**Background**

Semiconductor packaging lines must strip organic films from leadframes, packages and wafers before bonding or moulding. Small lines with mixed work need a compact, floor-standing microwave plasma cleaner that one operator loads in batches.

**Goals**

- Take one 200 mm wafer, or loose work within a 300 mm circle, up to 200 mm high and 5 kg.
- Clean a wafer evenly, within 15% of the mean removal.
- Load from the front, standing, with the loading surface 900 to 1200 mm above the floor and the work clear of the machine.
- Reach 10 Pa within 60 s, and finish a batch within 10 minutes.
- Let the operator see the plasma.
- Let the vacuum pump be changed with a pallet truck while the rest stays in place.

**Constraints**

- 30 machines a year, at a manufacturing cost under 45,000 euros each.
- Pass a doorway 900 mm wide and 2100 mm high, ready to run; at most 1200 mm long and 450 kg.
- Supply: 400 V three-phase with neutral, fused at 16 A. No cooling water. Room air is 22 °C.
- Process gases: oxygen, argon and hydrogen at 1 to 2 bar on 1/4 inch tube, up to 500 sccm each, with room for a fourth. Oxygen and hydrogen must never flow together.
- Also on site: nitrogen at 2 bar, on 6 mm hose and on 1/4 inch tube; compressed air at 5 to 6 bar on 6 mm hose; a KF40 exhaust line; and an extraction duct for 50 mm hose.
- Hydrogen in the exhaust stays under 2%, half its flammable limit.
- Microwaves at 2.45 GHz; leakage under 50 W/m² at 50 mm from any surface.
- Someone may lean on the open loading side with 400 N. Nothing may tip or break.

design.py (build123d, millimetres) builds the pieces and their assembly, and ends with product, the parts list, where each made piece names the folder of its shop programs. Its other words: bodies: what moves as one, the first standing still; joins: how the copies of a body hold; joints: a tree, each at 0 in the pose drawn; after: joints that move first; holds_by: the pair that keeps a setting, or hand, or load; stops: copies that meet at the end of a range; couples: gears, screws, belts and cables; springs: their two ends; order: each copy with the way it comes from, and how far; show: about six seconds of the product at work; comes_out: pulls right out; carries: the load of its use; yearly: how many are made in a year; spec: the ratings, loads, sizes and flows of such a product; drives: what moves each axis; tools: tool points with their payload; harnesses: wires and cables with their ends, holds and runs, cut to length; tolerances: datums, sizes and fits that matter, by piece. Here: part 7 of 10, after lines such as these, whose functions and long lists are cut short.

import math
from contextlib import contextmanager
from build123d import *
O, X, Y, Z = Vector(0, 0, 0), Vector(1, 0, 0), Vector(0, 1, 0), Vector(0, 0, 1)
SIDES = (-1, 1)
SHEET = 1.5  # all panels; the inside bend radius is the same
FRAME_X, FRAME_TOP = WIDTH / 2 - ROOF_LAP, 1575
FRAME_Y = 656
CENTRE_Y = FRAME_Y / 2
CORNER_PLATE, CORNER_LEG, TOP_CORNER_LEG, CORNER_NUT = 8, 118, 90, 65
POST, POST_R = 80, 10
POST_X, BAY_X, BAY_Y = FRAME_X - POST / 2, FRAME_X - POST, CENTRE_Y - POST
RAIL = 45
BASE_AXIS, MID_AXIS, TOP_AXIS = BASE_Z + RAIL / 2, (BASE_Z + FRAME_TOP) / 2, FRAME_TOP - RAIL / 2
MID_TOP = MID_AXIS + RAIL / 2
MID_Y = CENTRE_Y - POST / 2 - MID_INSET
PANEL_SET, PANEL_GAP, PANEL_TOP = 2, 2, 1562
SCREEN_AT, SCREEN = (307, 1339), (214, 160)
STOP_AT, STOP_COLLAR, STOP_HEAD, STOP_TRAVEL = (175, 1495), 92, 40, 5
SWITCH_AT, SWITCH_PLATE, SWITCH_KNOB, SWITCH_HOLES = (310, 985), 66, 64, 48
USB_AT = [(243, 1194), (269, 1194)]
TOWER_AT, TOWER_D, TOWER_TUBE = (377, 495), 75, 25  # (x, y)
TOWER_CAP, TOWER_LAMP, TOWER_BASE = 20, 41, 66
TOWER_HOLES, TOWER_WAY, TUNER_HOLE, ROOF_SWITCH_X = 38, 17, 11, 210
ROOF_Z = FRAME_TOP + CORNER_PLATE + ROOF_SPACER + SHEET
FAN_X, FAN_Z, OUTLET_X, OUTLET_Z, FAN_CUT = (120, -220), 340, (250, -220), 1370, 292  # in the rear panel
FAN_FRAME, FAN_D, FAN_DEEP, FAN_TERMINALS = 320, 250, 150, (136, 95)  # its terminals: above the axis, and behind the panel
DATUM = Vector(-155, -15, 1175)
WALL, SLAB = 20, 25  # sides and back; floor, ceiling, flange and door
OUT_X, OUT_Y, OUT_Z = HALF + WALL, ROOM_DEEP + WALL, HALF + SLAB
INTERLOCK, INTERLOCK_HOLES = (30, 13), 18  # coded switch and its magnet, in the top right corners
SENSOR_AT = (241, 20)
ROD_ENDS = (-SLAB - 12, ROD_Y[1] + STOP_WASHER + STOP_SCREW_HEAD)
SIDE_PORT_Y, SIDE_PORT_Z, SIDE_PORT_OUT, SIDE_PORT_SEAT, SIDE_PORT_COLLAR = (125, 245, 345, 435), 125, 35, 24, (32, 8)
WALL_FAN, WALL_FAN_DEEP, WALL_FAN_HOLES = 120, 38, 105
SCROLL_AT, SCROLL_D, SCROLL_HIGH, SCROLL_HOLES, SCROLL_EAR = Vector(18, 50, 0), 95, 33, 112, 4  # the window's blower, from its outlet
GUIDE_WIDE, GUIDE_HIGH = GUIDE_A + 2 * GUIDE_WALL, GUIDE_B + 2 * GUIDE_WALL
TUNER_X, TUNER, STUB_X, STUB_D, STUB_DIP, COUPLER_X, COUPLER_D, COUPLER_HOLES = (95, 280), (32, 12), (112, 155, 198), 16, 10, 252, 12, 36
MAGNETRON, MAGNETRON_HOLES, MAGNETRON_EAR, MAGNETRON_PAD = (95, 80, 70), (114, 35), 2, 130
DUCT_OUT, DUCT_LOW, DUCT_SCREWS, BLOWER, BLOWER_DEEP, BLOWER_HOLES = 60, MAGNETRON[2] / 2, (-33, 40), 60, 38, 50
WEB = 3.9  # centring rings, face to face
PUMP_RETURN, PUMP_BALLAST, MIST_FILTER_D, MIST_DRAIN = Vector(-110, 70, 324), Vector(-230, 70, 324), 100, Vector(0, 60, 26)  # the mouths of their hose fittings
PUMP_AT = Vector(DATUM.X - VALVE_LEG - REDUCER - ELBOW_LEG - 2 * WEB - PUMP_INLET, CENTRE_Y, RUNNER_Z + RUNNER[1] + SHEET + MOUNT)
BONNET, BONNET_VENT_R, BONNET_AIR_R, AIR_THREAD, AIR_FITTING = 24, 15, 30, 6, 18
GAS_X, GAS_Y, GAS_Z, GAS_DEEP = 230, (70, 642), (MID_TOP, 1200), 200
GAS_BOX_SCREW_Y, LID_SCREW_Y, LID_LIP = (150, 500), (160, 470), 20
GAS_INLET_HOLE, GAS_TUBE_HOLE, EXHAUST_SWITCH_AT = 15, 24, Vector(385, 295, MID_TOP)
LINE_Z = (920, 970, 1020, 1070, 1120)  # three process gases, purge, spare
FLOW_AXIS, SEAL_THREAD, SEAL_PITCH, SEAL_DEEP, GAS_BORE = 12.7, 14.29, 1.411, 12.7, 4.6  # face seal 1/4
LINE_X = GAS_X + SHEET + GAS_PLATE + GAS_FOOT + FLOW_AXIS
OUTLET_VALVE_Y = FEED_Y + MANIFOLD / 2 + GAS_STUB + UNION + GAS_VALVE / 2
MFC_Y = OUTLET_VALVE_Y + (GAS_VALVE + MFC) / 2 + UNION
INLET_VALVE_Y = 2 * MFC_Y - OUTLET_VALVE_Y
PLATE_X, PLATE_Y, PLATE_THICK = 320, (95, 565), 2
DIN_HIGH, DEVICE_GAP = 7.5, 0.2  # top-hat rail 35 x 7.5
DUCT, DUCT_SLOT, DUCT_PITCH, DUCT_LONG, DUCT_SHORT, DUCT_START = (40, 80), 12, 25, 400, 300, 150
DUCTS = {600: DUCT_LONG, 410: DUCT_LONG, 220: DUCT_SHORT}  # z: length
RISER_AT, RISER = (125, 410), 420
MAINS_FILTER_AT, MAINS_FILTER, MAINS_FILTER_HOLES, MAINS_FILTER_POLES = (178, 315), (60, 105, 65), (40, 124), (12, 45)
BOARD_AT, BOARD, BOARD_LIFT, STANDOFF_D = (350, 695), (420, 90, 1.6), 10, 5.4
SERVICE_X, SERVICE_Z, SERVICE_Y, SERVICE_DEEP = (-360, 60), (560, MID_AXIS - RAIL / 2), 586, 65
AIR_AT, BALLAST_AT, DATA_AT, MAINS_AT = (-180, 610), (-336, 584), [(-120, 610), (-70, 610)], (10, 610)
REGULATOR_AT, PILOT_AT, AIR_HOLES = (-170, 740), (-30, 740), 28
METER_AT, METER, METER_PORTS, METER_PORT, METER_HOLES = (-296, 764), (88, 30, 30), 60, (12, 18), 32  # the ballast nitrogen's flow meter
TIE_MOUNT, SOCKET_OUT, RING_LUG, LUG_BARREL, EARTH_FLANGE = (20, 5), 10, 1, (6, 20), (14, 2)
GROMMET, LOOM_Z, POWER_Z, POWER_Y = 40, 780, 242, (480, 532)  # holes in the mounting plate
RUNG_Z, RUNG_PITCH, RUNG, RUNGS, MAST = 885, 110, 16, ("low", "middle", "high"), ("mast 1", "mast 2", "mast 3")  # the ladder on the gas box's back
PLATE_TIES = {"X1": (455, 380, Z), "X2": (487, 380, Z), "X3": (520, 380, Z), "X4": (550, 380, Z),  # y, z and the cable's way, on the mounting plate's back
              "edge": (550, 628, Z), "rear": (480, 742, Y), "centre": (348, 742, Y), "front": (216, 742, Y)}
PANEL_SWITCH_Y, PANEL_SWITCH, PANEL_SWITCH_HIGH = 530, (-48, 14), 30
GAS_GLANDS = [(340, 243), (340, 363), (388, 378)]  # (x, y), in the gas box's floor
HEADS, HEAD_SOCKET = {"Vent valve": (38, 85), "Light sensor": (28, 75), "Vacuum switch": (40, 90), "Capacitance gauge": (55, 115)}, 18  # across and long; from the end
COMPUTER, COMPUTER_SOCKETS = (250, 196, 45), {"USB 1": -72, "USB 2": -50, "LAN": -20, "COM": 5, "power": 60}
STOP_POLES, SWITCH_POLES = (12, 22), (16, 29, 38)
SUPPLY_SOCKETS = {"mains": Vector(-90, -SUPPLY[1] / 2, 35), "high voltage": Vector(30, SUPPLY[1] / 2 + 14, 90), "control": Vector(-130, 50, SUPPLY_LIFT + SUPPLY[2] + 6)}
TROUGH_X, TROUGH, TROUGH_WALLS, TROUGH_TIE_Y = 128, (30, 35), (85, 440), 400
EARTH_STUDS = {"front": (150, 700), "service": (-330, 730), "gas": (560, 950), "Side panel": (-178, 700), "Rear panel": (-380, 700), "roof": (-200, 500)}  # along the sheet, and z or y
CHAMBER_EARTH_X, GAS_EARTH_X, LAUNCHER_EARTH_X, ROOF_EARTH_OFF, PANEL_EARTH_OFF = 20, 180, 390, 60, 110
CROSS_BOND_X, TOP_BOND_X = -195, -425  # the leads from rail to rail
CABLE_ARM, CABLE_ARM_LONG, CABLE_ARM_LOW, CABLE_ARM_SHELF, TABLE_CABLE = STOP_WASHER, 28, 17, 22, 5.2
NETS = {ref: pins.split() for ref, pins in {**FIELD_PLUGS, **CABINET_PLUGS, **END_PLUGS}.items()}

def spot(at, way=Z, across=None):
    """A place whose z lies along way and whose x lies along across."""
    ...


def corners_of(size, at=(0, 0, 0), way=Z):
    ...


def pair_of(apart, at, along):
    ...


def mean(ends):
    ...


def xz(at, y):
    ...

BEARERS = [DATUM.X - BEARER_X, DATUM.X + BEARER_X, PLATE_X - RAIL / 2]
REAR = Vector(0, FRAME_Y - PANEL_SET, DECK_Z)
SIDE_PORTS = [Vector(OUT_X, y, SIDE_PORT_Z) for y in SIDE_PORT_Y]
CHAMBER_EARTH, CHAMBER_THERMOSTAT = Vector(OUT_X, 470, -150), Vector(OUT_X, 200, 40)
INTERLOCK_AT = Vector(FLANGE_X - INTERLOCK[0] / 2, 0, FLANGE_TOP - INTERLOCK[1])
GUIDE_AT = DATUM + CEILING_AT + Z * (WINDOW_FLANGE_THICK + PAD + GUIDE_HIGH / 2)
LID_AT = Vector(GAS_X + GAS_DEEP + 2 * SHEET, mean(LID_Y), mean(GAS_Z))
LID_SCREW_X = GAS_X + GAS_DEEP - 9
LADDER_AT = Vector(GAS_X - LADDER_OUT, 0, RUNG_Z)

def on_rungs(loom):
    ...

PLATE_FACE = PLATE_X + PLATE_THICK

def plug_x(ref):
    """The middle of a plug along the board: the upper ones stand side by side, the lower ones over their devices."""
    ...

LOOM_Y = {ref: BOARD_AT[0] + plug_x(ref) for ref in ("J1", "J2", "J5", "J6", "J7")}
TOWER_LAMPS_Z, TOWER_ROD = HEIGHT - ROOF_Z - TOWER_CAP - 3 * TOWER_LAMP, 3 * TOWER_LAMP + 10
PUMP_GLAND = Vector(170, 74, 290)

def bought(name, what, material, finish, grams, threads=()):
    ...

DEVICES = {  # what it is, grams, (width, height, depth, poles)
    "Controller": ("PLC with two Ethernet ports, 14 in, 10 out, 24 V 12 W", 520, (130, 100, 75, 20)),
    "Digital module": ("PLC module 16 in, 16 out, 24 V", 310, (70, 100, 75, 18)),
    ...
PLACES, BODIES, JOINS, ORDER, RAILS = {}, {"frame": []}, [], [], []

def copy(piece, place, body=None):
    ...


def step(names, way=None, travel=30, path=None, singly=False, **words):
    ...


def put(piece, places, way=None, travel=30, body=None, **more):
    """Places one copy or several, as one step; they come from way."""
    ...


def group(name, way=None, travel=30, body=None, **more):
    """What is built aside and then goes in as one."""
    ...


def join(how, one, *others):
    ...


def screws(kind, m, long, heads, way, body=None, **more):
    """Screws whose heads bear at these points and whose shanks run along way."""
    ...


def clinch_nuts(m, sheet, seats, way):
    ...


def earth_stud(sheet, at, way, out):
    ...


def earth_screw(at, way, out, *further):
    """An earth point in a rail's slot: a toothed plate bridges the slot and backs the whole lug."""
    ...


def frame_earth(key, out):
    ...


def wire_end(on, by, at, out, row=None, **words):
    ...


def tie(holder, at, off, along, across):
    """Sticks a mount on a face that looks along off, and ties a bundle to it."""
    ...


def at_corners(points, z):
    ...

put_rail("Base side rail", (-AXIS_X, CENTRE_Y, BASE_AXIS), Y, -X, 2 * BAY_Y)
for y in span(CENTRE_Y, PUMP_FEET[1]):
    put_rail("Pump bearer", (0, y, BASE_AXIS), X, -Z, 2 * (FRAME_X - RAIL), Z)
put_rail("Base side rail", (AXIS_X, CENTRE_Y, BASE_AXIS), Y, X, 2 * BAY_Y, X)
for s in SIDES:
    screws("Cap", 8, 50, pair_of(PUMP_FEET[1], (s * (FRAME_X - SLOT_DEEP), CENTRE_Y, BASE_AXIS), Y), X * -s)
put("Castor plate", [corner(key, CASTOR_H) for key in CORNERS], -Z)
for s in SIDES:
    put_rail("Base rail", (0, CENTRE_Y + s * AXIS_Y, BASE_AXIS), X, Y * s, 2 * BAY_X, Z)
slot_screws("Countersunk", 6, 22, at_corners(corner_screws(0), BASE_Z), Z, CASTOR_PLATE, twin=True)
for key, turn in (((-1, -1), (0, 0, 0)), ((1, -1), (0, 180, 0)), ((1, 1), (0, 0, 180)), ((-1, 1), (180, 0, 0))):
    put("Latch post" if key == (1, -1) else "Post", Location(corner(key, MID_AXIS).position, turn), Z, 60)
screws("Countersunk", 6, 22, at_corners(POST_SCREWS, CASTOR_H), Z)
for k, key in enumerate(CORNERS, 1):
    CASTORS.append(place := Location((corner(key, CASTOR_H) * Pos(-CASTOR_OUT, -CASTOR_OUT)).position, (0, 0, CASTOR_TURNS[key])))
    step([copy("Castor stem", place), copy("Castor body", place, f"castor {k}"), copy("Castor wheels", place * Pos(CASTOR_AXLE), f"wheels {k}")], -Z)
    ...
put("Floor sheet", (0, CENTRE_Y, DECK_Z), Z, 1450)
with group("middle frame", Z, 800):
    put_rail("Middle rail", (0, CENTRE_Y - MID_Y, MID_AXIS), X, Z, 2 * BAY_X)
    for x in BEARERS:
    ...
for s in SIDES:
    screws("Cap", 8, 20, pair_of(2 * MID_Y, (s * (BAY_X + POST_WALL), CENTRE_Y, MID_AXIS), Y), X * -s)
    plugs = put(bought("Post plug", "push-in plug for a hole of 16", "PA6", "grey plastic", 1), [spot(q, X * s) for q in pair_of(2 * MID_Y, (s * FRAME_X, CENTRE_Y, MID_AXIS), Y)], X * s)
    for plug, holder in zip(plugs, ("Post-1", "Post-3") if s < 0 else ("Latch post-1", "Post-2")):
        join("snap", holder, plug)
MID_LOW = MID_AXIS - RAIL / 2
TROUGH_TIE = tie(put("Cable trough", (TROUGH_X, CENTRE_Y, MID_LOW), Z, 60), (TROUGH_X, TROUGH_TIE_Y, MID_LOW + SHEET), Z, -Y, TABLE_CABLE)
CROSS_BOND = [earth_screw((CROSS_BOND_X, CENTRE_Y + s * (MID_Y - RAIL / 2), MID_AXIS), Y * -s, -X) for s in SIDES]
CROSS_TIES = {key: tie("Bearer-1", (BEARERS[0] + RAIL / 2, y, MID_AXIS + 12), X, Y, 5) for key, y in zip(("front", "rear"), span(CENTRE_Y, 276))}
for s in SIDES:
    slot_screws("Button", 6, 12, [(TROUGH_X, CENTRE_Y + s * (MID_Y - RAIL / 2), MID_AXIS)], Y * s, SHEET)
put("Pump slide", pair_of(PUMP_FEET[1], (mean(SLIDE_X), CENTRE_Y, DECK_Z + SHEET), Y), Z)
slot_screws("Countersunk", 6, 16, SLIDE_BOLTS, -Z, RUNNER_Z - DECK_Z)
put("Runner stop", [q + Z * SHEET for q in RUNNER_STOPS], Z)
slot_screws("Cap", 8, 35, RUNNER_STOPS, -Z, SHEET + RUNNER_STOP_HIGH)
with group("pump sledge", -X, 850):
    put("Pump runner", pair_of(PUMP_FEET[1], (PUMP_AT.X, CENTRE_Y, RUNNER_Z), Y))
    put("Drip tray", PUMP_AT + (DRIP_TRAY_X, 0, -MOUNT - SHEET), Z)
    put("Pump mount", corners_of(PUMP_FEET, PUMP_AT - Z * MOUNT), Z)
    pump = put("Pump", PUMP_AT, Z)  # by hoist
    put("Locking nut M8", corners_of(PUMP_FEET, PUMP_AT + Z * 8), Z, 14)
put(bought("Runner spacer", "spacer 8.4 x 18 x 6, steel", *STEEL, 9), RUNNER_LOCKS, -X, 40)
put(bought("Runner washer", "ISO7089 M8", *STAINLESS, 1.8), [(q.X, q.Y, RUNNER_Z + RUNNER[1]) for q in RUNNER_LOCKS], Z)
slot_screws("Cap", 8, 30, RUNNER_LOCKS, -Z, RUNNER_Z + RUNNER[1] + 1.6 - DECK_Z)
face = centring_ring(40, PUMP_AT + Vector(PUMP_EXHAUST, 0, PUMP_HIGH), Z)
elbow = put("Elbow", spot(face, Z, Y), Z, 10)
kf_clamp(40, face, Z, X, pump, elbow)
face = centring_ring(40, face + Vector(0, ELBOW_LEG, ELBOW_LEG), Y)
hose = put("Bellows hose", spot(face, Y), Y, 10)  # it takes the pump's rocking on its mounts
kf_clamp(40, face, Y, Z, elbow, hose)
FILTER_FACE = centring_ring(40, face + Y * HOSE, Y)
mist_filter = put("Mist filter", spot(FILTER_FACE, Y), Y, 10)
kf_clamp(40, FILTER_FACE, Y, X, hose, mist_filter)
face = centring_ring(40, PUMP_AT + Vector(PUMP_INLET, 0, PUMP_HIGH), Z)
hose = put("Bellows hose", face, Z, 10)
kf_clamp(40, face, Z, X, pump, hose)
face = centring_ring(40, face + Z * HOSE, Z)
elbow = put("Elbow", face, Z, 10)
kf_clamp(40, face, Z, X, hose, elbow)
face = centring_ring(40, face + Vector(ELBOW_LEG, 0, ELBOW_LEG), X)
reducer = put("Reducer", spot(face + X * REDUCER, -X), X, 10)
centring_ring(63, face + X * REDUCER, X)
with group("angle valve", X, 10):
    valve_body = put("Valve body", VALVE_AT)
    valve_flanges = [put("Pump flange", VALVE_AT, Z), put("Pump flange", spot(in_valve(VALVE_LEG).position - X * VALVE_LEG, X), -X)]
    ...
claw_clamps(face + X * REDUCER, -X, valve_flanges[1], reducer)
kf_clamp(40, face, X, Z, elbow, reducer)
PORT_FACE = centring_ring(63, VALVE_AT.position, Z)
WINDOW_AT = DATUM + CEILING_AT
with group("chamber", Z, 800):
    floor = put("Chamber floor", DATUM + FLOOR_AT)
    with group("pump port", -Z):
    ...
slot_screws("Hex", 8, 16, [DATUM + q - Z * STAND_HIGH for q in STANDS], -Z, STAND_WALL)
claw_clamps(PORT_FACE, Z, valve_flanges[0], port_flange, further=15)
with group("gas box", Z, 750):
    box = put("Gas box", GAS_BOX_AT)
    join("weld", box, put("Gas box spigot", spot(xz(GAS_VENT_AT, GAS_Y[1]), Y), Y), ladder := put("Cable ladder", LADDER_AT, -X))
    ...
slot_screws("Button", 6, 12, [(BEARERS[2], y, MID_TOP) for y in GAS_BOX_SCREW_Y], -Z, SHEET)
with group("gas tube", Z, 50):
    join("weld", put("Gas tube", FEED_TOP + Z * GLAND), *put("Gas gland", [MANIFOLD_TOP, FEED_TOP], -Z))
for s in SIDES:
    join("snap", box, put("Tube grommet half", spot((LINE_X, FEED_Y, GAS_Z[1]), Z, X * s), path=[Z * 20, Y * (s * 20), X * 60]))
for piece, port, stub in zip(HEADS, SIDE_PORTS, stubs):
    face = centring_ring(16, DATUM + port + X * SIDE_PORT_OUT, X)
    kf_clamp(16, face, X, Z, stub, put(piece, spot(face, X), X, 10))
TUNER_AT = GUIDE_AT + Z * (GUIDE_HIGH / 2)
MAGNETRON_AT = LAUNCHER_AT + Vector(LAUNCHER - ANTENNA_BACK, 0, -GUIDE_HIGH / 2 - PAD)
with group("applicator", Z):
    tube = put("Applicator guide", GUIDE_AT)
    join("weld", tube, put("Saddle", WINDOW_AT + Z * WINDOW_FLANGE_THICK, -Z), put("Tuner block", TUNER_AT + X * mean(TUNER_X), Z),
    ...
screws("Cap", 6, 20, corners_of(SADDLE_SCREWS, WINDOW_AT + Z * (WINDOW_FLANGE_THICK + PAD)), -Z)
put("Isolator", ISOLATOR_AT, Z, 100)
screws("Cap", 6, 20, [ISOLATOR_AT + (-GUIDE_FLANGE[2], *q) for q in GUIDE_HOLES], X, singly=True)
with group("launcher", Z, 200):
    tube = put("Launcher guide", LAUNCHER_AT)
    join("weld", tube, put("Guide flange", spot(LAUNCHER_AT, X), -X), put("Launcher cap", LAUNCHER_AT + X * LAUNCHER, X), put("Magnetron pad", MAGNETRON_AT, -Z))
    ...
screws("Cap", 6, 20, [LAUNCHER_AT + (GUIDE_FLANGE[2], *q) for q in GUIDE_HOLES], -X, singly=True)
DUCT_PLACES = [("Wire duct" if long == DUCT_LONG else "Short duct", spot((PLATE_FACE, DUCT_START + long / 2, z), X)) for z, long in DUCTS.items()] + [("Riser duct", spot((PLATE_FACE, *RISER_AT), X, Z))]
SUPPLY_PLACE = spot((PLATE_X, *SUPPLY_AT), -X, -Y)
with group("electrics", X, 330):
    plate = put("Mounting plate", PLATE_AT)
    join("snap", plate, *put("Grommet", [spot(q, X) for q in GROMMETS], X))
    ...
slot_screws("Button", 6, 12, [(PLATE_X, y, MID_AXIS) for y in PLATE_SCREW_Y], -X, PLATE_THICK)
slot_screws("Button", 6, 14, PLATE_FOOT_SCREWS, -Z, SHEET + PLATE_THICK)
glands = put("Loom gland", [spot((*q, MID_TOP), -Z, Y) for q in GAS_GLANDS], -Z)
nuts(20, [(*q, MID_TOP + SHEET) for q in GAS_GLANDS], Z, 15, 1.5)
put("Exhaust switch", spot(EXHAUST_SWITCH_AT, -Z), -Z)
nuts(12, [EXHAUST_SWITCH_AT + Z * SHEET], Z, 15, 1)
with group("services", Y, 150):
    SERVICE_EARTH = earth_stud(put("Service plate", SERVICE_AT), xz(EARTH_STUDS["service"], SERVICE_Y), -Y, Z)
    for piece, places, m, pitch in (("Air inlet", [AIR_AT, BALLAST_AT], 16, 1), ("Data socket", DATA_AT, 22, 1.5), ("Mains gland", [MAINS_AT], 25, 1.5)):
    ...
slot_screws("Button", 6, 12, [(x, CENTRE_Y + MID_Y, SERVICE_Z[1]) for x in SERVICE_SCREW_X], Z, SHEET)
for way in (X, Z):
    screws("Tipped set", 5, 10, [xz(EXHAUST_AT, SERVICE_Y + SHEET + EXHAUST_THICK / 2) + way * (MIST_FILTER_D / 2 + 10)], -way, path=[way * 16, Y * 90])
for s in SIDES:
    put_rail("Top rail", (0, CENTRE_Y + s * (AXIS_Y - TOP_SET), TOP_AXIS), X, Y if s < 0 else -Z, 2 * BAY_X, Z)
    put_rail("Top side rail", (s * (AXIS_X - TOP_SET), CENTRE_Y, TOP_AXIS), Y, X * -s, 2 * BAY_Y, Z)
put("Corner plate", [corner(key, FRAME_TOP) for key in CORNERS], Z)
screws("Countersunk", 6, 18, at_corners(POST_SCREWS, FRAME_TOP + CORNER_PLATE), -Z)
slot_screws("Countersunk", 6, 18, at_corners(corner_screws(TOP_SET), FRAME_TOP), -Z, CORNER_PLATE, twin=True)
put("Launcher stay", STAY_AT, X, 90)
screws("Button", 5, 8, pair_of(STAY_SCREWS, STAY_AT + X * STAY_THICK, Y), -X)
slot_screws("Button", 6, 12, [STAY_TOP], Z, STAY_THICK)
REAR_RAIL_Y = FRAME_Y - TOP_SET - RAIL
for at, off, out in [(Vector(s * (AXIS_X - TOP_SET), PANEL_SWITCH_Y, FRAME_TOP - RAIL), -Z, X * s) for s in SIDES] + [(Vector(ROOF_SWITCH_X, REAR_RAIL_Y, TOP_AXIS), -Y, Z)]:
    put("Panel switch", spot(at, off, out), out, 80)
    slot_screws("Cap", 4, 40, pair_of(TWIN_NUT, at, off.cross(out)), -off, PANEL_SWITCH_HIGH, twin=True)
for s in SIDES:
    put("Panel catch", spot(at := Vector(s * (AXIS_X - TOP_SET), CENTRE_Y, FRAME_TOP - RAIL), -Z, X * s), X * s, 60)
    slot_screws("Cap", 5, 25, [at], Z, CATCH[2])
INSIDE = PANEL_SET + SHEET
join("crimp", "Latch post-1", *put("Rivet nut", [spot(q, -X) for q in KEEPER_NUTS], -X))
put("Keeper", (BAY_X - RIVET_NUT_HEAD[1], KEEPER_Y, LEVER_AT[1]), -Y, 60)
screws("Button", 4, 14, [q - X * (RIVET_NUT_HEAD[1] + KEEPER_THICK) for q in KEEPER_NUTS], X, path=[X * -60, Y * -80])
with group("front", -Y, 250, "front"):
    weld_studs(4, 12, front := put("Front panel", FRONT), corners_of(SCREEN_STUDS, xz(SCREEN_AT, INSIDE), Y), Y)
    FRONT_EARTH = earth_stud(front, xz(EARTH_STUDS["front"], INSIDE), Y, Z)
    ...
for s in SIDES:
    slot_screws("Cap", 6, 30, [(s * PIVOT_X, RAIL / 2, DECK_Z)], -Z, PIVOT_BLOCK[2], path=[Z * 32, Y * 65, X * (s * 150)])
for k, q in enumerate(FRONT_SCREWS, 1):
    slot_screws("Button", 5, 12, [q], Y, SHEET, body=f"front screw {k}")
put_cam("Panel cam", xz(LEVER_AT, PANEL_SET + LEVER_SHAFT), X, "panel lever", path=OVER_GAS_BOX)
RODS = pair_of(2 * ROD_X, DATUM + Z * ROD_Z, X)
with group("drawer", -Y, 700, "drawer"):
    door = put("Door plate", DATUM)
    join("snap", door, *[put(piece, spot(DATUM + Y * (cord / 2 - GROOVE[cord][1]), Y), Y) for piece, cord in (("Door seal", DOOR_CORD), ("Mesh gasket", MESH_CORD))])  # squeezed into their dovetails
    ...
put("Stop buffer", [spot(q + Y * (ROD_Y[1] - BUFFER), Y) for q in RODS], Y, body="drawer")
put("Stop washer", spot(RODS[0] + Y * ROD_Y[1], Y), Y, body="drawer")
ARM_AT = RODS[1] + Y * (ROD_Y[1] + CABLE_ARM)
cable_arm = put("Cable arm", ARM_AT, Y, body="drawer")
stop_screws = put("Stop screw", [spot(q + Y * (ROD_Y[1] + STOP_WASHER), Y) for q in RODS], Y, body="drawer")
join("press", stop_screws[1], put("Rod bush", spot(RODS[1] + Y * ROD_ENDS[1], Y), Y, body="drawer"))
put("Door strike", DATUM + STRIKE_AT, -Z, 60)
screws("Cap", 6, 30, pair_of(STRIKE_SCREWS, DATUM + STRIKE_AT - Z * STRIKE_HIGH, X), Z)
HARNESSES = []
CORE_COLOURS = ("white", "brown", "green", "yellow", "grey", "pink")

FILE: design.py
MAINS_COLOURS = {"L": "brown", "L1": "brown", "L2": "black", "L3": "grey", "N": "blue", "PE": "green-yellow"}


def harness(name, ends, holds, runs, cables=(), wires=(), after=None):
    """It is laid after the last step so far."""
    after = after or next(s for s in reversed(ORDER) if "put" in s)["put"][-1]
    HARNESSES.append({"name": name, "after": after, "ends": ends, "holds": holds, "runs": runs, "cables": list(cables), "wires": list(wires)})


def riser_ties(loom, across):
    return {rung: {"tie": ladder, "at": LADDER_AT + at - X * (across / 2), "along": Z} for rung, at in on_rungs(loom).items()}


def plate_tie(key, across):
    y, z, way = PLATE_TIES[key]
    return {"tie": plate, "at": (PLATE_X - across / 2, y, z), "along": way}


def climb(rungs):
    return [part for key in rungs for part in (RUNG_PITCH + 1, key)][1:]


def riser(*start):
    """A loom's way up the gas box's back."""
    return {"via": [*start, *climb(RUNGS)], "cover": "ties"}


def board_plug(ref):
    return {"board": "Interface board-1", "ref": ref, "fitted_in_place": True, "keyed": "coding keys"}


def through_plate(ref):
    return Vector(PLATE_X - 35, LOOM_Y[ref], LOOM_Z + 10)


def field_cable(kind, d, ref, to, pins, far_pins, amps, screen=None):
    """A cable from pins of a plug on the board; its screen joins the plug's last pin to a pin at the far end."""
    cores = [[NETS[ref][pin - 1], str(pin), str(far), colour, amps] for pin, far, colour in zip(pins, far_pins, CORE_COLOURS)]
    return {"kind": kind, "d": d, "from": ref, "to": to, "cores": cores + ([["SCREEN", str(len(NETS[ref])), str(screen), "screen", 0]] if screen else [])}

def head_plug(piece, by):
    (d, long), port = HEADS[piece], SIDE_PORTS[list(HEADS).index(piece)]
    return wire_end(f"{piece}-1", by, DATUM + port + (SIDE_PORT_OUT + WEB + long - HEAD_SOCKET, 0, -d / 2 - SOCKET_OUT), -Z)


def computer_plug(socket, by):
    return wire_end("Touch computer-1", by, xz(SCREEN_AT, INSIDE + 30) + (-COMPUTER[0] / 2, 0, COMPUTER_SOCKETS[socket]), -X, Y, keyed="labels")


def earth_lead(name, one, other, *way, **holds):
    harness(f"{name} earth", {"frame": one, "part": other}, holds, [["frame", *way, "part"]], wires=[["PE", "frame.1", "part.1", "6 mm2 flex green-yellow"]])


# The mounting plate: single wires in the ducts. A pin is a device, its top or low row, and the pole from the front
RAIL_DEVICES = {"G1": "Control supply-1", "K1": "Safety relay-1", "K2": "Safety relay-2", "A1": "Analogue module-1", "A2": "Analogue module-2", "A3": "Digital module-1", "A4": "Controller-1",
                "F1": "Control breaker-1", "F2": "Generator breaker-1", "F3": "Pump breaker-1", "Q1": "Contactor-1", "Q2": "Contactor-2", "Q3": "Contactor-3",
                "X1": "Terminal-1", "X2": "Terminal-3", "X3": "Terminal-6", "X4": "Terminal-10"}  # a group of terminals is named by its first
CABINET_WIRES = [  # net, size and colour, amps, the pins in turn
    *[(f"L{k}", "4 mm2 orange", amps, f"X3top.{k} S1top.{k}") for k, amps in ((1, 13.3), (2, 4.8), (3, 6.6))],
    *[(f"T{k}", "4 mm2 black", amps, f"S1low.{k} Z1top.{k}") for k, amps in ((1, 13.3), (2, 4.8), (3, 6.6))],
    ("N", "2.5 mm2 blue", 8.5, "X3top.4 Z1top.4"),
    ("CLEAN_L1", "2.5 mm2 black", 13.3, "Z1low.1 F2low.1"),
    ("CLEAN_L1", "2.5 mm2 black", 4.8, "F2low.1 F3low.1"),
    ("CLEAN_L2", "2.5 mm2 black", 4.8, "Z1low.2 F3low.2"),
    ("CLEAN_L3", "2.5 mm2 black", 6.6, "Z1low.3 F1low.1 F3low.3"),
    ("CLEAN_N", "2.5 mm2 blue", 8.5, "Z1low.4 F2low.2"),
    *[(f"{net}_{pole}", f"1.5 mm2 {colour}", 8.5, f"{one}.{k} {other}.{k}") for k, pole, colour in ((1, "L", "black"), (2, "N", "blue"))
      for net, one, other in (("FUSED", "F2top", "Q1top"), ("LINK", "Q1low", "Q2low"), ("GENERATOR", "Q2top", "X1top"))],
    *[(f"{net}_L{k}", "1.5 mm2 black", 4.8, f"{one}.{k} {other}.{k}") for k in (1, 2, 3) for net, one, other in (("FUSED", "F3top", "Q3top"), ("PUMP", "Q3low", "X2top"))],
    ("CONTROL_L", "0.75 mm2 black", 1.8, "G1low.1 F1top.1 X4top.1"),
    ("CLEAN_N>CONTROL_N", "0.75 mm2 blue", 1.8, "Z1low.4 G1low.2"),
    ("CONTROL_N", "0.75 mm2 blue", 1, "G1low.2 X4top.2"),
    ("PE", "4 mm2 green-yellow", 0, "X3top.5 earth.1"),
    ("PE", "0.75 mm2 green-yellow", 0, "X4top.3 G1low.3"),
    ("PE>GND", "1 mm2 green-yellow", 0, "X2top.4 G1top.3"),
    ("PE>SCREEN", "1 mm2 green-yellow", 0, "X1top.3 J8.3"),
    ("+24V", "1.5 mm2 violet", 7.2, "G1top.1 J8.1"),
    ("GND", "1.5 mm2 white", 7.2, "G1top.3 J8.2"),
    ("+24V_STOP", "0.75 mm2 violet", 2.2, "K1low.3 J8.4 K1low.5"),
    ("+24V_RUN", "0.75 mm2 violet", 1.4, "A3top.1 K1low.4 K2low.3"),
    ("+24V_GUARD", "0.75 mm2 violet", 0.8, "K2low.4 J11.10"),
    *[(net, "0.5 mm2 white" if net == "GND" else "0.5 mm2 violet", 0.3, pins) for net, pins in (
        ("STOP_OK", "K1low.6 A4top.17"), ("GENERATOR_ON", "A3low.9 K2low.5"), ("GENERATOR_B", "K2low.6 J11.11"), ("COIL_A", "J11.12 Q1top.5"), ("COIL_B", "J11.13 Q2top.5"),
        ("PUMP_COIL", "A3low.10 Q3top.5"), ("GND", "A3low.11 Q1low.5 Q2low.5 Q3low.5"), ("STOP_BACK0", "K1low.1 Q3top.4"), ("STOP_BACK1", "Q3low.4 K1low.2"),
        ("GUARD_BACK0", "K2low.1 Q1top.4"), ("GUARD_BACK1", "Q1low.4 Q2low.4"), ("GUARD_BACK2", "Q2top.4 K2low.2"),
        *[(NETS[ref][first + k], f"{ref}.{first + k + 1} {device}top.{k + 1}") for ref, first, device, count in (
            ("J9", 0, "K1", 6), ("J9", 6, "K2", 6), ("J10", 0, "A1", 8), ("J10", 8, "A2", 8), ("J11", 0, "A3", 9), ("J12", 0, "A4", 16)) for k in range(count)])],
]


def terminals(row, poles):
    """The ferrules in some poles of a row."""
    ref, out = row[:2], Z if row.endswith("top") else -Z
    if ref == "S1":
        on, along, (pitch, half, back) = "Main switch body-1", X, SWITCH_POLES
        first = xz(SWITCH_AT, PANEL_SET + back) - X * pitch + out * half
    elif ref == "Z1":
        on, along, (pitch, up) = "Mains filter-1", Y, MAINS_FILTER_POLES
        first = Vector(PLATE_FACE + up, *MAINS_FILTER_AT) - Y * (1.5 * pitch) + out * (MAINS_FILTER[1] / 2)
    else:
        on, along = RAIL_DEVICES[ref], Y
        piece, number = on.rsplit("-", 1)
        wide, high, deep, count = DEVICES[piece][2]
        pitch = wide + DEVICE_GAP if piece == "Terminal" else wide / count
        first = PLACES[piece][int(number) - 1].position + (deep / 2, (wide / count - wide) / 2, 0) + out * (high / 2)
    pins = {str(k): first + along * ((k - 1) * pitch) for k in poles}
    return wire_end(on, "ferrule", first + along * ((mean((min(poles), max(poles))) - 1) * pitch), out, along, pins=pins)


def cabinet_harness():
    """Each row's wires pass the nearest slot of the nearest duct; the riser joins the ducts."""
    wires = [[net, one, other, size, amps] for net, size, amps, pins in CABINET_WIRES for one, other in zip(pins.split(), pins.split()[1:])]
    rows, slots, x = {}, {z: {} for z in DUCTS}, PLATE_FACE + DUCT[1] / 2
    for row, pole in sorted({tuple(pin.split(".")) for wire in wires for pin in wire[1:3]}):
        rows.setdefault(row, []).append(int(pole))
    ends = {row: board_plug(row) if row in NETS else terminals(row, poles) for row, poles in rows.items() if row != "earth"}
    for row in ends.keys() - {"S1top", "S1low"}:
        at = Vector(PLATE_FACE + 16, BOARD_AT[0] + plug_x(row), BOARD_AT[1]) if row in NETS else ends[row]["at"]
        z = min(DUCTS, key=lambda level: abs(level - at.Z))
        y = min(range(DUCT_START + DUCT_PITCH, DUCT_START + DUCTS[z], DUCT_PITCH), key=lambda slot: abs(slot - at.Y))
        slots[z].setdefault(y, []).append([row, 0, *[(at.X, y, z + math.copysign(DUCT[0] / 2 + off, at.Z - z)) for off in (3, -9)]])
    ends["earth"] = PLATE_LUGS[0]
    top, middle, low = [Vector(x, RISER_AT[0], z) for z in DUCTS]
    holds = {"riser top": {"at": top, "along": Z}, "riser middle": {"at": middle, "along": Z}, **SWITCH_TIES}
    runs = [{"via": ["riser top", 0, "riser middle"], "in": ducts[-1]}, ["riser top", 65, "earth"], {"via": ["riser top", 335, (395, 55, 660), "under rail", 96, "over rail"], "cover": "braid"},
            ["over rail", 90, "S1low"], ["over rail", 230, (358, 30, 1010), (335, 38, 1050), "S1top"]]
    for (z, branches), duct, before in zip(slots.items(), ducts, (["riser top"], ["riser middle"], [low, "riser middle"])):
        for y, here in sorted(branches.items()):
            if y == max(branches) and len(here) == 1:
                runs.append({"via": here[0] + before, "dressed": True})
                continue
            holds[fork := f"duct {z} {y}"] = {"at": (x, y, z), "along": Y}
            runs.append({"via": [fork, 0, *before], **({"dressed": True} if y == min(branches) else {"in": duct})})
            runs += [{"via": branch + [fork], "dressed": True} for branch in sorted(here)]
            before = [fork]
    harness("Cabinet", ends, holds, runs, wires=wires)


def mains_cores(nets, amps):
    return [[net, str(k), str(k), MAINS_COLOURS[net.split("_")[-1]], 0 if net == "PE" else amps] for k, net in enumerate(nets.split(), 1)]


def mains_cable(name, group, nets, kind, d, amps, far, y, to_tie, *way):
    """From a group of terminals, through a grommet at y, and up the plate's back."""
    holds = {"tie": plate_tie(group, d)}
    if "gland" in way:
        holds["gland"] = {"by": "Mains gland-1", "at": xz(MAINS_AT, SERVICE_Y + 10), "along": Y}
    harness(name, {group: terminals(group + "low", range(1, len(nets.split()) + 1)), "far": far}, holds,
            [[group, to_tie, (PLATE_X, y, POWER_Z), (PLATE_X - 40, y, POWER_Z + 45), "tie", *way, "far"]], [{"kind": kind, "d": d, "from": group, "to": "far", "cores": mains_cores(nets, amps)}])


cabinet_harness()
for (piece, place), duct in zip(DUCT_PLACES, ducts):
    join("snap", duct, put(f"{piece} lid", place, X))
mains_cable("Generator mains", "X1", "GENERATOR_L GENERATOR_N PE", "3x1.5 cable", 7.1, 8.5,
            wire_end("Magnetron supply-1", "C19", (SUPPLY_PLACE * Pos(SUPPLY_SOCKETS["mains"])).position, -Z, Y), 474, 240, 118)
mains_cable("Pump", "X2", "PUMP_L1 PUMP_L2 PUMP_L3 PE", "4x1.5 cable", 8, 4.8, wire_end(pump, "lead", PUMP_AT + PUMP_GLAND, Y), 486, 235, 355, (250, 490, 465), (130, 480, 468))
mains_cable("Mains", "X3", "L1 L2 L3 N PE", "5x2.5 cable", 10.6, 13.3, {"by": "open", "at": xz(MAINS_AT, FRAME_Y), "out": -Y}, 526, 275, 515, (250, 515, 505), (80, 490, 560), (10, 530, 610), "gland", 60)
FAN_ENDS = [[wire_end(f"Filter fan-{k}", "spring", (x + s * 15, REAR.Y - FAN_TERMINALS[1], FAN_Z + FAN_TERMINALS[0]), X * s, Y, pitch=6) for s in SIDES] for k, x in enumerate(FAN_X, 1)]
mains_cable("Fan", "X4", "CONTROL_L CONTROL_N PE", "3x0.75 cable", 5.7, 1, FAN_ENDS[0][1], 540, 235, 305, (290, 590, 500), (210, 585, 500))

harness("Front", {
    "J1": board_plug("J1"), "computer": computer_plug("power", "pluggable 3.81 2"),
    "stop": wire_end("Stop contacts-1", "ferrule", at := xz(STOP_AT, PANEL_SET + 47), Y, X, pins={str(k): q for k, q in enumerate(corners_of(STOP_POLES, at, Y), 1)}),
    "door switch": wire_end("Door switch-1", "lead", DATUM + INTERLOCK_AT + (0, SLAB - 0.5, INTERLOCK[1] / 2), Y),
    "door sensor": wire_end("Door sensor-1", "M12 4", DATUM + xz(SENSOR_AT, 61), Y),
    "thermostat": wire_end("Chamber thermostat-1", "lead", DATUM + CHAMBER_THERMOSTAT + X * 16, X),
}, {**riser_ties("front", 12.5), **FRONT_TIES, "wall": tie(right, (DATUM.X + OUT_X, 68, 1300), X, Z, 4.4)}, [
    riser("J1", 200, through_plate("J1")), ["high", 470, (195, 110, 1180), (150, 60, 1190), "panel", 121, "top", 185, (135, 75, 1492), (165, 90, 1495), "stop"],
    ["high", 240, (130, 170, 1190), "door sensor"], ["panel", 110, "computer"], ["high", 310, (120, 130, 1225), "wall", 160, "door switch"], ["high", 205, "thermostat"],
], [field_cable("4x0.34 cable", 5.2, "J1", "stop", (1, 2, 3, 4), (1, 2, 3, 4), 0.05), field_cable("4x0.25 cable", 4.4, "J1", "door switch", (5, 6, 7, 8), (1, 2, 3, 4), 0.05),
    field_cable("3x0.25 cable", 4.2, "J1", "door sensor", (9, 10, 11), (1, 3, 4), 0.02), field_cable("2x0.5 cable", 4.8, "J1", "computer", (12, 13), (1, 2), 1),
    field_cable("2x0.34 cable", 4.6, "J1", "thermostat", (14, 15), (1, 2), 0.2)])

harness("Microwave line", {
    "J2": board_plug("J2"), "vent": head_plug("Vent valve", "M12 4"), "light": head_plug("Light sensor", "BNC"), "vacuum switch": head_plug("Vacuum switch", "M12 4"),
    "coupler": wire_end("Coupler-1", "BNC", TUNER_AT + (COUPLER_X, 0, TUNER[1] + 34), Z),
    "thermostat": wire_end("Magnetron-1", "spade 4.8", MAGNETRON_AT + (-MAGNETRON[0] / 2 - 8, 12, -43), -Z, Y, pitch=9),
    "blower": wire_end("Blower-1", "lead", MAGNETRON_AT - (20, DUCT_OUT + BLOWER_DEEP / 2, DUCT_LOW + BLOWER / 2), -Z),
}, {**riser_ties("microwave", 14.5), "top": tie(box, (300, LOOM_Y["J2"], GAS_Z[1]), Z, X, 8), "guide": tie("Applicator guide-1", GUIDE_AT + (280, GUIDE_WIDE / 2, 0), Y, Z, 5)}, [
    riser("J2", 195, through_plate("J2")), ["high", 195, (222, 243, 1205), "top", 210, "thermostat"], ["top", 250, "blower"],
    ["high", 210, "vent"], ["high", 165, "light"], ["high", 175, "vacuum switch"], ["high", 385, (140, 280, 1290), "guide", 185, (112, 258, 1585), "coupler"],
], [field_cable("2x0.34 cable", 4.6, "J2", "vent", (1, 2), (4, 3), 0.3), field_cable("coax RG58", 5, "J2", "light", (3, 4), (1, 2), 0.001),
    field_cable("coax RG58", 5, "J2", "coupler", (5, 6), (1, 2), 0.001), field_cable("2x0.34 silicone cable", 4.6, "J2", "thermostat", (7, 8), (1, 2), 0.2),
    field_cable("2x0.34 cable", 4.6, "J2", "blower", (9, 10), (1, 2), 0.75), field_cable("4x0.34 cable", 5.2, "J2", "vacuum switch", (11, 12, 13, 14), (1, 2, 3, 4), 0.25)])

FILAMENT_TABS = MAGNETRON_AT + (0, 52, -MAGNETRON[2] - 22)
harness("High voltage", {
    "supply": wire_end("Magnetron supply-1", "lead", (SUPPLY_PLACE * Pos(SUPPLY_SOCKETS["high voltage"])).position, Z),
    "strip": {"by": "strip", "at": (455, 400, 1285), "along": Z},
    "magnetron": wire_end("Magnetron-1", "spade 6.3", FILAMENT_TABS, Y, X, pitch=12), "anode": ANODE_LUG,
}, {**riser_ties("high voltage", 9), "top": tie(box, (375, 350, GAS_Z[1]), Z, X, 9)},
    [riser("supply", 148)["via"], ["high", 270, (225, 330, 1215), "top", 145, "strip"], ["strip", 135, "magnetron"], ["strip", 235, (462, 375, 1400), "anode"]],
    [{"kind": "2x2.5 screened silicone cable 10 kV", "d": 9, "from": "supply", "to": "strip",
      "cores": [["FILAMENT", "1", "1", "white", 10], ["CATHODE", "2", "2", "red", 10], ["ANODE", "3", "3", "screen", 0.42]]}],
    [["FILAMENT", "strip.1", "magnetron.1", "2.5 mm2 silicone 10000 V white", 10], ["CATHODE", "strip.2", "magnetron.2", "2.5 mm2 silicone 10000 V red", 10],
     ["ANODE", "strip.3", "anode.1", "4 mm2 flex black", 0.42]])
join("press", "Magnetron-1", put("Terminal boot", spot(FILAMENT_TABS, Y), Y, 16))  # it waits on the two cores until they are plugged


def gland_hold(k):
    return {"by": glands[k], "at": (*GAS_GLANDS[k], MID_TOP - 6), "along": Z}


def gas_valve_harness():
    """The two valves of a line open together."""
    ends, holds = {"J3": board_plug("J3"), "exhaust": wire_end("Exhaust switch-1", "lead", EXHAUST_SWITCH_AT - Z * 26, -Z)}, {}
    runs, cables = [["J3", 100, "exhaust"]], [field_cable("2x0.34 cable", 4.6, "J3", "exhaust", (11, 12), (1, 2), 0.02)]
    for k, (side, y, out, to_gland) in enumerate((("outlet", OUTLET_VALVE_Y, -Y, 125), ("inlet", INLET_VALVE_Y, Y, 140))):
        holds[f"{side} hold 0"] = gland_hold(k)
        runs.append(["J3", to_gland, f"{side} hold 0"])
        for n, z in enumerate(LINE_Z[:4]):
            ends[valve := f"{side} {n + 1}"] = wire_end(f"Gas valve-{4 * k + n + 1}", "M8 3", (LINE_X - FLOW_AXIS + 82, y, z), X, Z, exit=-out, keyed="labels", fitted_in_place=True)
            runs.append([f"{side} hold {n}", 90 if n else 95, valve])
            cables.append(field_cable("2x0.34 cable", 4.6, "J3", valve, (2 * n + 1, 2 * n + 2), (4, 3), 0.13))
            if n < 3:
                holds[f"{side} hold {n + 1}"] = tie(f"Flow controller-{n + 1}", Vector(GAS_GLANDS[k][0], MFC_Y, z + 5) + out * 39, out, Z, 5.5 * math.sqrt(3 - n))
                runs.append([f"{side} hold {n}", 51 if n else 75, f"{side} hold {n + 1}"])
    harness("Gas valves", ends, holds, runs, cables)


gas_valve_harness()
harness("Flow controllers", {
    "J4": board_plug("J4"), **{f"line {k}": wire_end(f"Flow controller-{k}", "D-sub 9", (LINE_X - FLOW_AXIS + 140, MFC_Y, z), X, Z, exit=Y, keyed="labels", fitted_in_place=True) for k, z in enumerate(LINE_Z[:3], 1)},
}, {"gland": gland_hold(2)}, [["J4", 130, "gland", 110, "line 1"], ["gland", 155, "line 2"], ["gland", 205, "line 3"]],
    [field_cable("5x0.25 screened cable", 5.7, "J4", f"line {k}", range(5 * k - 4, 5 * k + 1), (7, 4, 3, 2, 8), 0.17) for k in (1, 2, 3)])  # the screens end in the hoods

harness("Gauges and tower", {
    "J5": board_plug("J5"), "gauge": head_plug("Capacitance gauge", "M12 5"), "window blower": wire_end("Window blower-1", "lead", SCROLL_OUTLET + SCROLL_AT + (SCROLL_D / 2, 0, 8), X),
    "tower": wire_end("Tower stand-1", "M12 5", (*TOWER_AT, ROOF_Z - SOCKET_OUT), -Z),
    "pilot": wire_end("Pilot valve-1", "M8 3", xz(PILOT_AT, SERVICE_Y - 40 - SOCKET_OUT) + X * 44, -Y), "air switch": wire_end("Air regulator-1", "M8 4", xz(REGULATOR_AT, SERVICE_Y - 54) + X * 26, X),
}, {"fork": {"at": through_plate("J5"), "along": X}, **riser_ties("gauges", 10.5), **riser_ties("tower", 5.2), "bearer": tie("Bearer-2", (BEARERS[1], 430, MID_LOW), -Z, Y, 8),
    "ceiling": tie(ceiling, (40, 375, WINDOW_AT.Z), Z, X, 4.6)}, [
    riser("J5", 76, "fork", 132), ["high", 138, *climb(MAST), 255, (290, 480, 1490), "tower"], ["high", 125, "gauge"], ["high", 390, (120, 372, 1300), "ceiling", 135, "window blower"],
    ["fork", 360, (120, 385, 790), (10, 375, 800), "bearer", 120, "pilot"], ["bearer", 190, (-45, 515, 755), "air switch"],
], [field_cable("4x0.25 screened cable", 5.2, "J5", "gauge", (1, 2, 3, 4), (1, 3, 4, 2), 0.05, 5), field_cable("2x0.34 cable", 4.6, "J5", "window blower", (5, 6), (1, 2), 0.75),
    field_cable("4x0.34 cable", 5.2, "J5", "tower", (7, 8, 9, 10), (1, 2, 4, 3), 0.13), field_cable("2x0.34 cable", 4.6, "J5", "pilot", (11, 12), (4, 3), 0.1),
    field_cable("2x0.34 cable", 4.6, "J5", "air switch", (13, 14), (1, 4), 0.01)])

harness("Panel switches", {
    "J6": board_plug("J6"), **{key: wire_end(f"Panel switch-{k}", "lead", (place * Pos(PANEL_SWITCH[0], 0, PANEL_SWITCH_HIGH / 2)).position, -place.x_axis.direction)
                               for k, (key, place) in enumerate(zip(("left", "right", "roof"), PLACES["Panel switch"]), 1)},
}, {**riser_ties("panels", 12), "corner": tie("Top rail-2", (310, REAR_RAIL_Y, TOP_AXIS + 12), -Y, X, 5.7),
    **{f"rail {k}": tie("Top rail-2", (x, REAR_RAIL_Y, TOP_AXIS + 12), -Y, X, 5.7) for k, x in enumerate((110, -30, -170, -310), 1)}}, [
    {"via": ["J6", 207, through_plate("J6"), *climb(RUNGS + MAST)], "cover": "ties"}, ["mast 3", 235, "rail 1", 141, "rail 2", 141, "rail 3", 141, "rail 4", 180, "left"],
    ["mast 2", 220, "roof"], ["mast 3", 225, "corner", 180, "right"],
], [field_cable("4x0.5 cable", 5.7, "J6", key, range(4 * k + 1, 4 * k + 5), (1, 2, 3, 4), 0.05) for k, key in enumerate(("left", "right", "roof"))])

harness("Table and generator", {
    "J7": board_plug("J7"), "motor": wire_end("Gear motor-1", "JST XH 6", (MOTOR_PLACE * Pos(-110, 4, -16.5)).position, X, Z, fitted_in_place=True),
    "generator": wire_end("Magnetron supply-1", "D-sub 9", (SUPPLY_PLACE * Pos(SUPPLY_SOCKETS["control"])).position, -X, Y),
}, {"fork": {"at": through_plate("J7"), "along": X}, "trough": TROUGH_TIE,
    "arm": {"tie": cable_arm, "at": (TROUGH_X, ARM_AT.Y + 10 - CABLE_ARM_LONG, ARM_AT.Z), "along": -Y}, "door": DOOR_TIE}, [
    ["J7", 76, "fork", 255, (160, 505, 815), "trough", 350, (TROUGH_X, 350, 862), (TROUGH_X, 420, ARM_AT.Z), "arm"], ["fork", 265, (135, 495, 740), "generator"],
    ["arm", 977, (102, 645, ARM_AT.Z), *[RODS[1] + Y * y for y in ROD_ENDS[::-1]], (77, -80, 930), (70, -58, 1020), "door", 85, "motor"],
], [field_cable("6x0.25 twisted pair robot cable", TABLE_CABLE, "J7", "motor", range(1, 7), range(1, 7), 0.6), field_cable("6x0.25 screened cable", 6.1, "J7", "generator", range(7, 13), range(1, 7), 0.02, 9)])

harness("Coolers and ballast", {
    "J13": board_plug("J13"), "meter": wire_end("Ballast meter-1", "M8 3", xz(METER_AT, SERVICE_Y - SOCKET_OUT), -Y),
    **{key: wire_end(f"Wall fan-{k}", "lead", (place * Pos(WALL_FAN / 2, 0, WALL_FAN_DEEP / 2)).position, Y) for k, (key, place) in enumerate(zip(("left", "right"), PLACES["Wall fan"]), 1)},
}, {**riser_ties("cooler", 4.6), "trough": tie("Cable trough-1", (TROUGH_X, 562, MID_LOW), -Z, X, 9),
    **{f"plate {k}": tie("Service plate-1", (x, SERVICE_Y, 800), -Y, X, 9) for k, x in enumerate((-70, -225), 1)},
    **{f"back {k}": tie(back, xz(q, DATUM.Y + OUT_Y), Y, Z, 4.6) for k, q in enumerate(((-255, 1000), (-320, 1180)), 1)},
    "hood": tie("Cooler hood-1", PLACES["Cooler hood"][0].position + Y * 160, -X, Y, 4.6)}, [
    ["J13", 345, (300, 605, 730), (235, 500, 790), *climb(RUNGS[:2]), 215, "right"],
    ["J13", 275, (300, 605, 715), "trough", 205, "plate 1", 156, "plate 2", 135, "meter"],
    ["plate 2", 265, "back 1", 200, "back 2", 250, (-410, 500, 1260), "hood", 105, "left"],
], [field_cable("2x0.34 cable", 4.6, "J13", "left", (1, 2), (1, 2), 0.46), field_cable("2x0.34 cable", 4.6, "J13", "right", (3, 4), (1, 2), 0.46),
    field_cable("2x0.34 cable", 4.6, "J13", "meter", (5, 6), (4, 1), 0.04)])

CONTROLLER_FACE = PLACES["Controller"][0].position + X * (DEVICES["Controller"][2][2] - 3)
harness("Data", {
    "LAN": computer_plug("LAN", "RJ45"), "COM": computer_plug("COM", "RJ45"),
    **{f"port {k}": wire_end("Controller-1", "RJ45", CONTROLLER_FACE + Y * y, X, Y, keyed="labels") for k, y in ((1, 25), (2, 3))},
    **{f"host {k}": wire_end(f"Data socket-{k}", "RJ45", xz(q, SERVICE_Y + SHEET - 28), -Y, X, keyed="labels") for k, q in enumerate(DATA_AT, 1)},
}, {"edge": plate_tie("edge", 6), **{key: plate_tie(key, 12) for key in ("rear", "centre", "front")}, **riser_ties("data", 12), "panel": DATA_TIE,
    **{key: tie("Post-2", (465, FRAME_Y - POST, z), -Y, Z, 6) for key, z in (("post low", 600), ("post high", 720))},
    "rail": tie("Middle rail-2", (220, CENTRE_Y + MID_Y - 12, MID_LOW), -Z, X, 12), "services": tie("Service plate-1", (40, SERVICE_Y, 665), -Y, X, 12)}, [
    ["port 1", 326, (452, 528, 505), (400, 580, 510), (330, 585, 540), "edge", 157, "rear"], {"via": ["rear", 133, "centre", 133, "front", 215, *climb(RUNGS[:2])], "cover": "ties"},
    ["middle", 390, (185, 125, 1090), (140, 70, 1060), "panel", 200, (118, 55, 1265), "LAN"], ["panel", 215, (124, 65, 1290), "COM"],
    ["port 2", 195, (470, 490, 520), "post low", 121, "post high", 300, (400, 571, 785), (320, 574, 795), "rail"],
    ["rear", 190, (290, 560, 770), "rail", 250, "services", 190, (-40, 500, 635), "host 2"], ["services", 240, (-85, 490, 630), "host 1"],
], [{"kind": "Cat6 screened", "d": 6, "from": one, "to": other, "amps": 0.02} for one, other in (("port 1", "LAN"), ("port 2", "host 1"), ("COM", "host 2"))])
for k, (q, long) in enumerate(zip(USB_AT, (190, 240)), 1):
    harness(f"USB {k}", {"socket": wire_end(f"USB socket-{k}", "lead", xz(q, PANEL_SET + 28), Y), "computer": computer_plug(f"USB {k}", "USB-A")}, {},
            [["socket", long, (210, 48 + 4 * k, 1195 + 8 * k), (140 - 8 * k, 45, 1235), "computer"]], [{"kind": "USB cable", "d": 4, "from": "socket", "to": "computer", "amps": 0.5}])

REGULATOR_PORTS = [wire_end("Air regulator-1", "fitting", xz(REGULATOR_AT, SERVICE_Y - 25) + X * (s * 38), X * s) for s in SIDES]
PILOT_PORTS = [wire_end("Pilot valve-1", "fitting", xz(PILOT_AT, SERVICE_Y - 16) + Z * (s * 26), Z * s) for s in SIDES]
METER_ENDS = [wire_end("Ballast meter-1", "fitting", q, -Y) for q in pair_of(METER_PORTS, xz(METER_AT, SERVICE_Y + SHEET - METER_PORT[1]), Z)]
for name, one, other, *way in (
    ("Inlet hose", wire_end("Air inlet-1", "fitting", xz(AIR_AT, SERVICE_Y + SHEET - 22), -Y), REGULATOR_PORTS[0], 260, (-190, 505, 670), (-250, 525, 735)),
    ("Pilot hose", REGULATOR_PORTS[1], PILOT_PORTS[0], 160, (-92, 563, 705), (-60, 567, 675)),
    ("Valve hose", PILOT_PORTS[1], wire_end("Air fitting-1", "fitting", AIR_PORT + Y * AIR_FITTING, Y), 295, (-55, 540, 798), (-140, 475, 710)),
    ("Nitrogen hose", wire_end("Air inlet-2", "fitting", xz(BALLAST_AT, SERVICE_Y + SHEET - 22), -Y), METER_ENDS[0], 215, (-335, 525, 670)),
    ("Ballast hose", METER_ENDS[1], wire_end(pump, "fitting", PUMP_AT + PUMP_BALLAST, Z), 380, (-315, 460, 740)),  # the meter is set to 35 l/min
    ("Oil return", wire_end(mist_filter, "fitting", (spot(FILTER_FACE, Y) * Pos(MIST_DRAIN)).position, -Y), wire_end(pump, "fitting", PUMP_AT + PUMP_RETURN, Z), 190),
):
    harness(name, {"in": one, "out": other}, {}, [["in", *way, "out"]], [{"kind": "PU hose 6x4", "d": 6, "from": "in", "to": "out"}])

earth_lead("Plate", frame_earth("plate", Y), PLATE_LUGS[1], 105)
earth_lead("Front panel", frame_earth("front", -X), FRONT_EARTH, 215)
earth_lead("Service plate", frame_earth("service", -Y), SERVICE_EARTH, 120)
earth_lead("Gas box", earth_screw((GAS_EARTH_X, CENTRE_Y + MID_Y - RAIL / 2, MID_AXIS), -Y, Z), GAS_EARTH, 100)
earth_lead("Chamber", earth_screw((CHAMBER_EARTH_X, CENTRE_Y + MID_Y - RAIL / 2, MID_AXIS), -Y, Z), CHAMBER_LUG, 250, (25, 570, 930), (55, 545, 1010))
earth_lead("Launcher", earth_screw((LAUNCHER_EARTH_X, REAR_RAIL_Y, TOP_AXIS), -Y, -Z), LAUNCHER_LUG, 385, (430, 540, 1450))
earth_lead("Return", PLATE_RETURN, RETURN_LUG, 180, (260, 375, 790), *climb(RUNGS), 230, (222, 370, 1215), "top", 290, (369, 340, 1380),
           **riser_ties("earth", 5), top=tie(box, (320, 385, GAS_Z[1]), Z, X, 5))
earth_lead("Top rail", earth_screw((TOP_BOND_X, CENTRE_Y + MID_Y - RAIL / 2, MID_AXIS), -Y, Z), earth_screw((TOP_BOND_X, REAR_RAIL_Y, TOP_AXIS), -Y, -Z, Z * -30, Y * 120), 200, "low", 281, "high", 210,
           **{key: tie("Post-3", (-BAY_X, FRAME_Y - POST + 22, z), X, Z, 5) for key, z in (("low", 1050), ("high", 1330))})
earth_lead("Middle rail", *CROSS_BOND, 140, "front", 277, "rear", 140, **CROSS_TIES)

# ---- Roof, side and rear panels

put(bought("Roof spacer", "spacer 6.4 x 20 x 10, aluminium", "aluminium", "aluminium", 8), at_corners([O], FRAME_TOP + CORNER_PLATE), Z)
on_rail = earth_screw((EARTH_STUDS["roof"][0] - ROOF_EARTH_OFF, REAR_RAIL_Y, TOP_AXIS), -Y, -Z)
with group("roof", Z, 40):
    earth_lead("Roof", on_rail, earth_stud(put("Roof", (0, CENTRE_Y, ROOF_Z)), (*EARTH_STUDS["roof"], ROOF_Z - SHEET), -Z, -X), 250, (-275, 540, 1490))
    join("weld", "Roof-1", put("Switch pin", spot((ROOF_SWITCH_X, REAR_RAIL_Y - PANEL_SWITCH_HIGH / 2, ROOF_Z - SHEET), -Z), -Z))  # presses the roof's switch
    join("snap", "Roof-1", *put(bought("Tuner plug", "push-in plug for a hole of 11", "PA6", "grey plastic", 0.5), [(GUIDE_AT.X + x, GUIDE_AT.Y, ROOF_Z) for x in STUB_X], Z))
    at = Vector(*TOWER_AT, ROOF_Z)
    clinch_nuts(5, "Roof-1", corners_of((TOWER_HOLES, TOWER_HOLES), at - Z * SHEET), -Z)
    step([copy("Tower stand", at)] + [copy(f"Tower {part}", at + Z * (TOWER_LAMPS_Z + k * TOWER_LAMP)) for k, part in enumerate(("green lamp", "amber lamp", "red lamp", "cap"))], Z)
    screws("Button", 5, 10, corners_of((TOWER_HOLES, TOWER_HOLES), at + Z * 5), -Z, singly=True)
screws("Button", 6, 20, at_corners([O], ROOF_Z), -Z)
put("Gas box lid", LID_AT, path=[Y * 13, X * 120])
for z, way in zip(GAS_Z, (Z, -Z)):
    screws("Button", 3, 6, [Vector(LID_SCREW_X, y, z) - way * SHEET for y in LID_SCREW_Y], way)
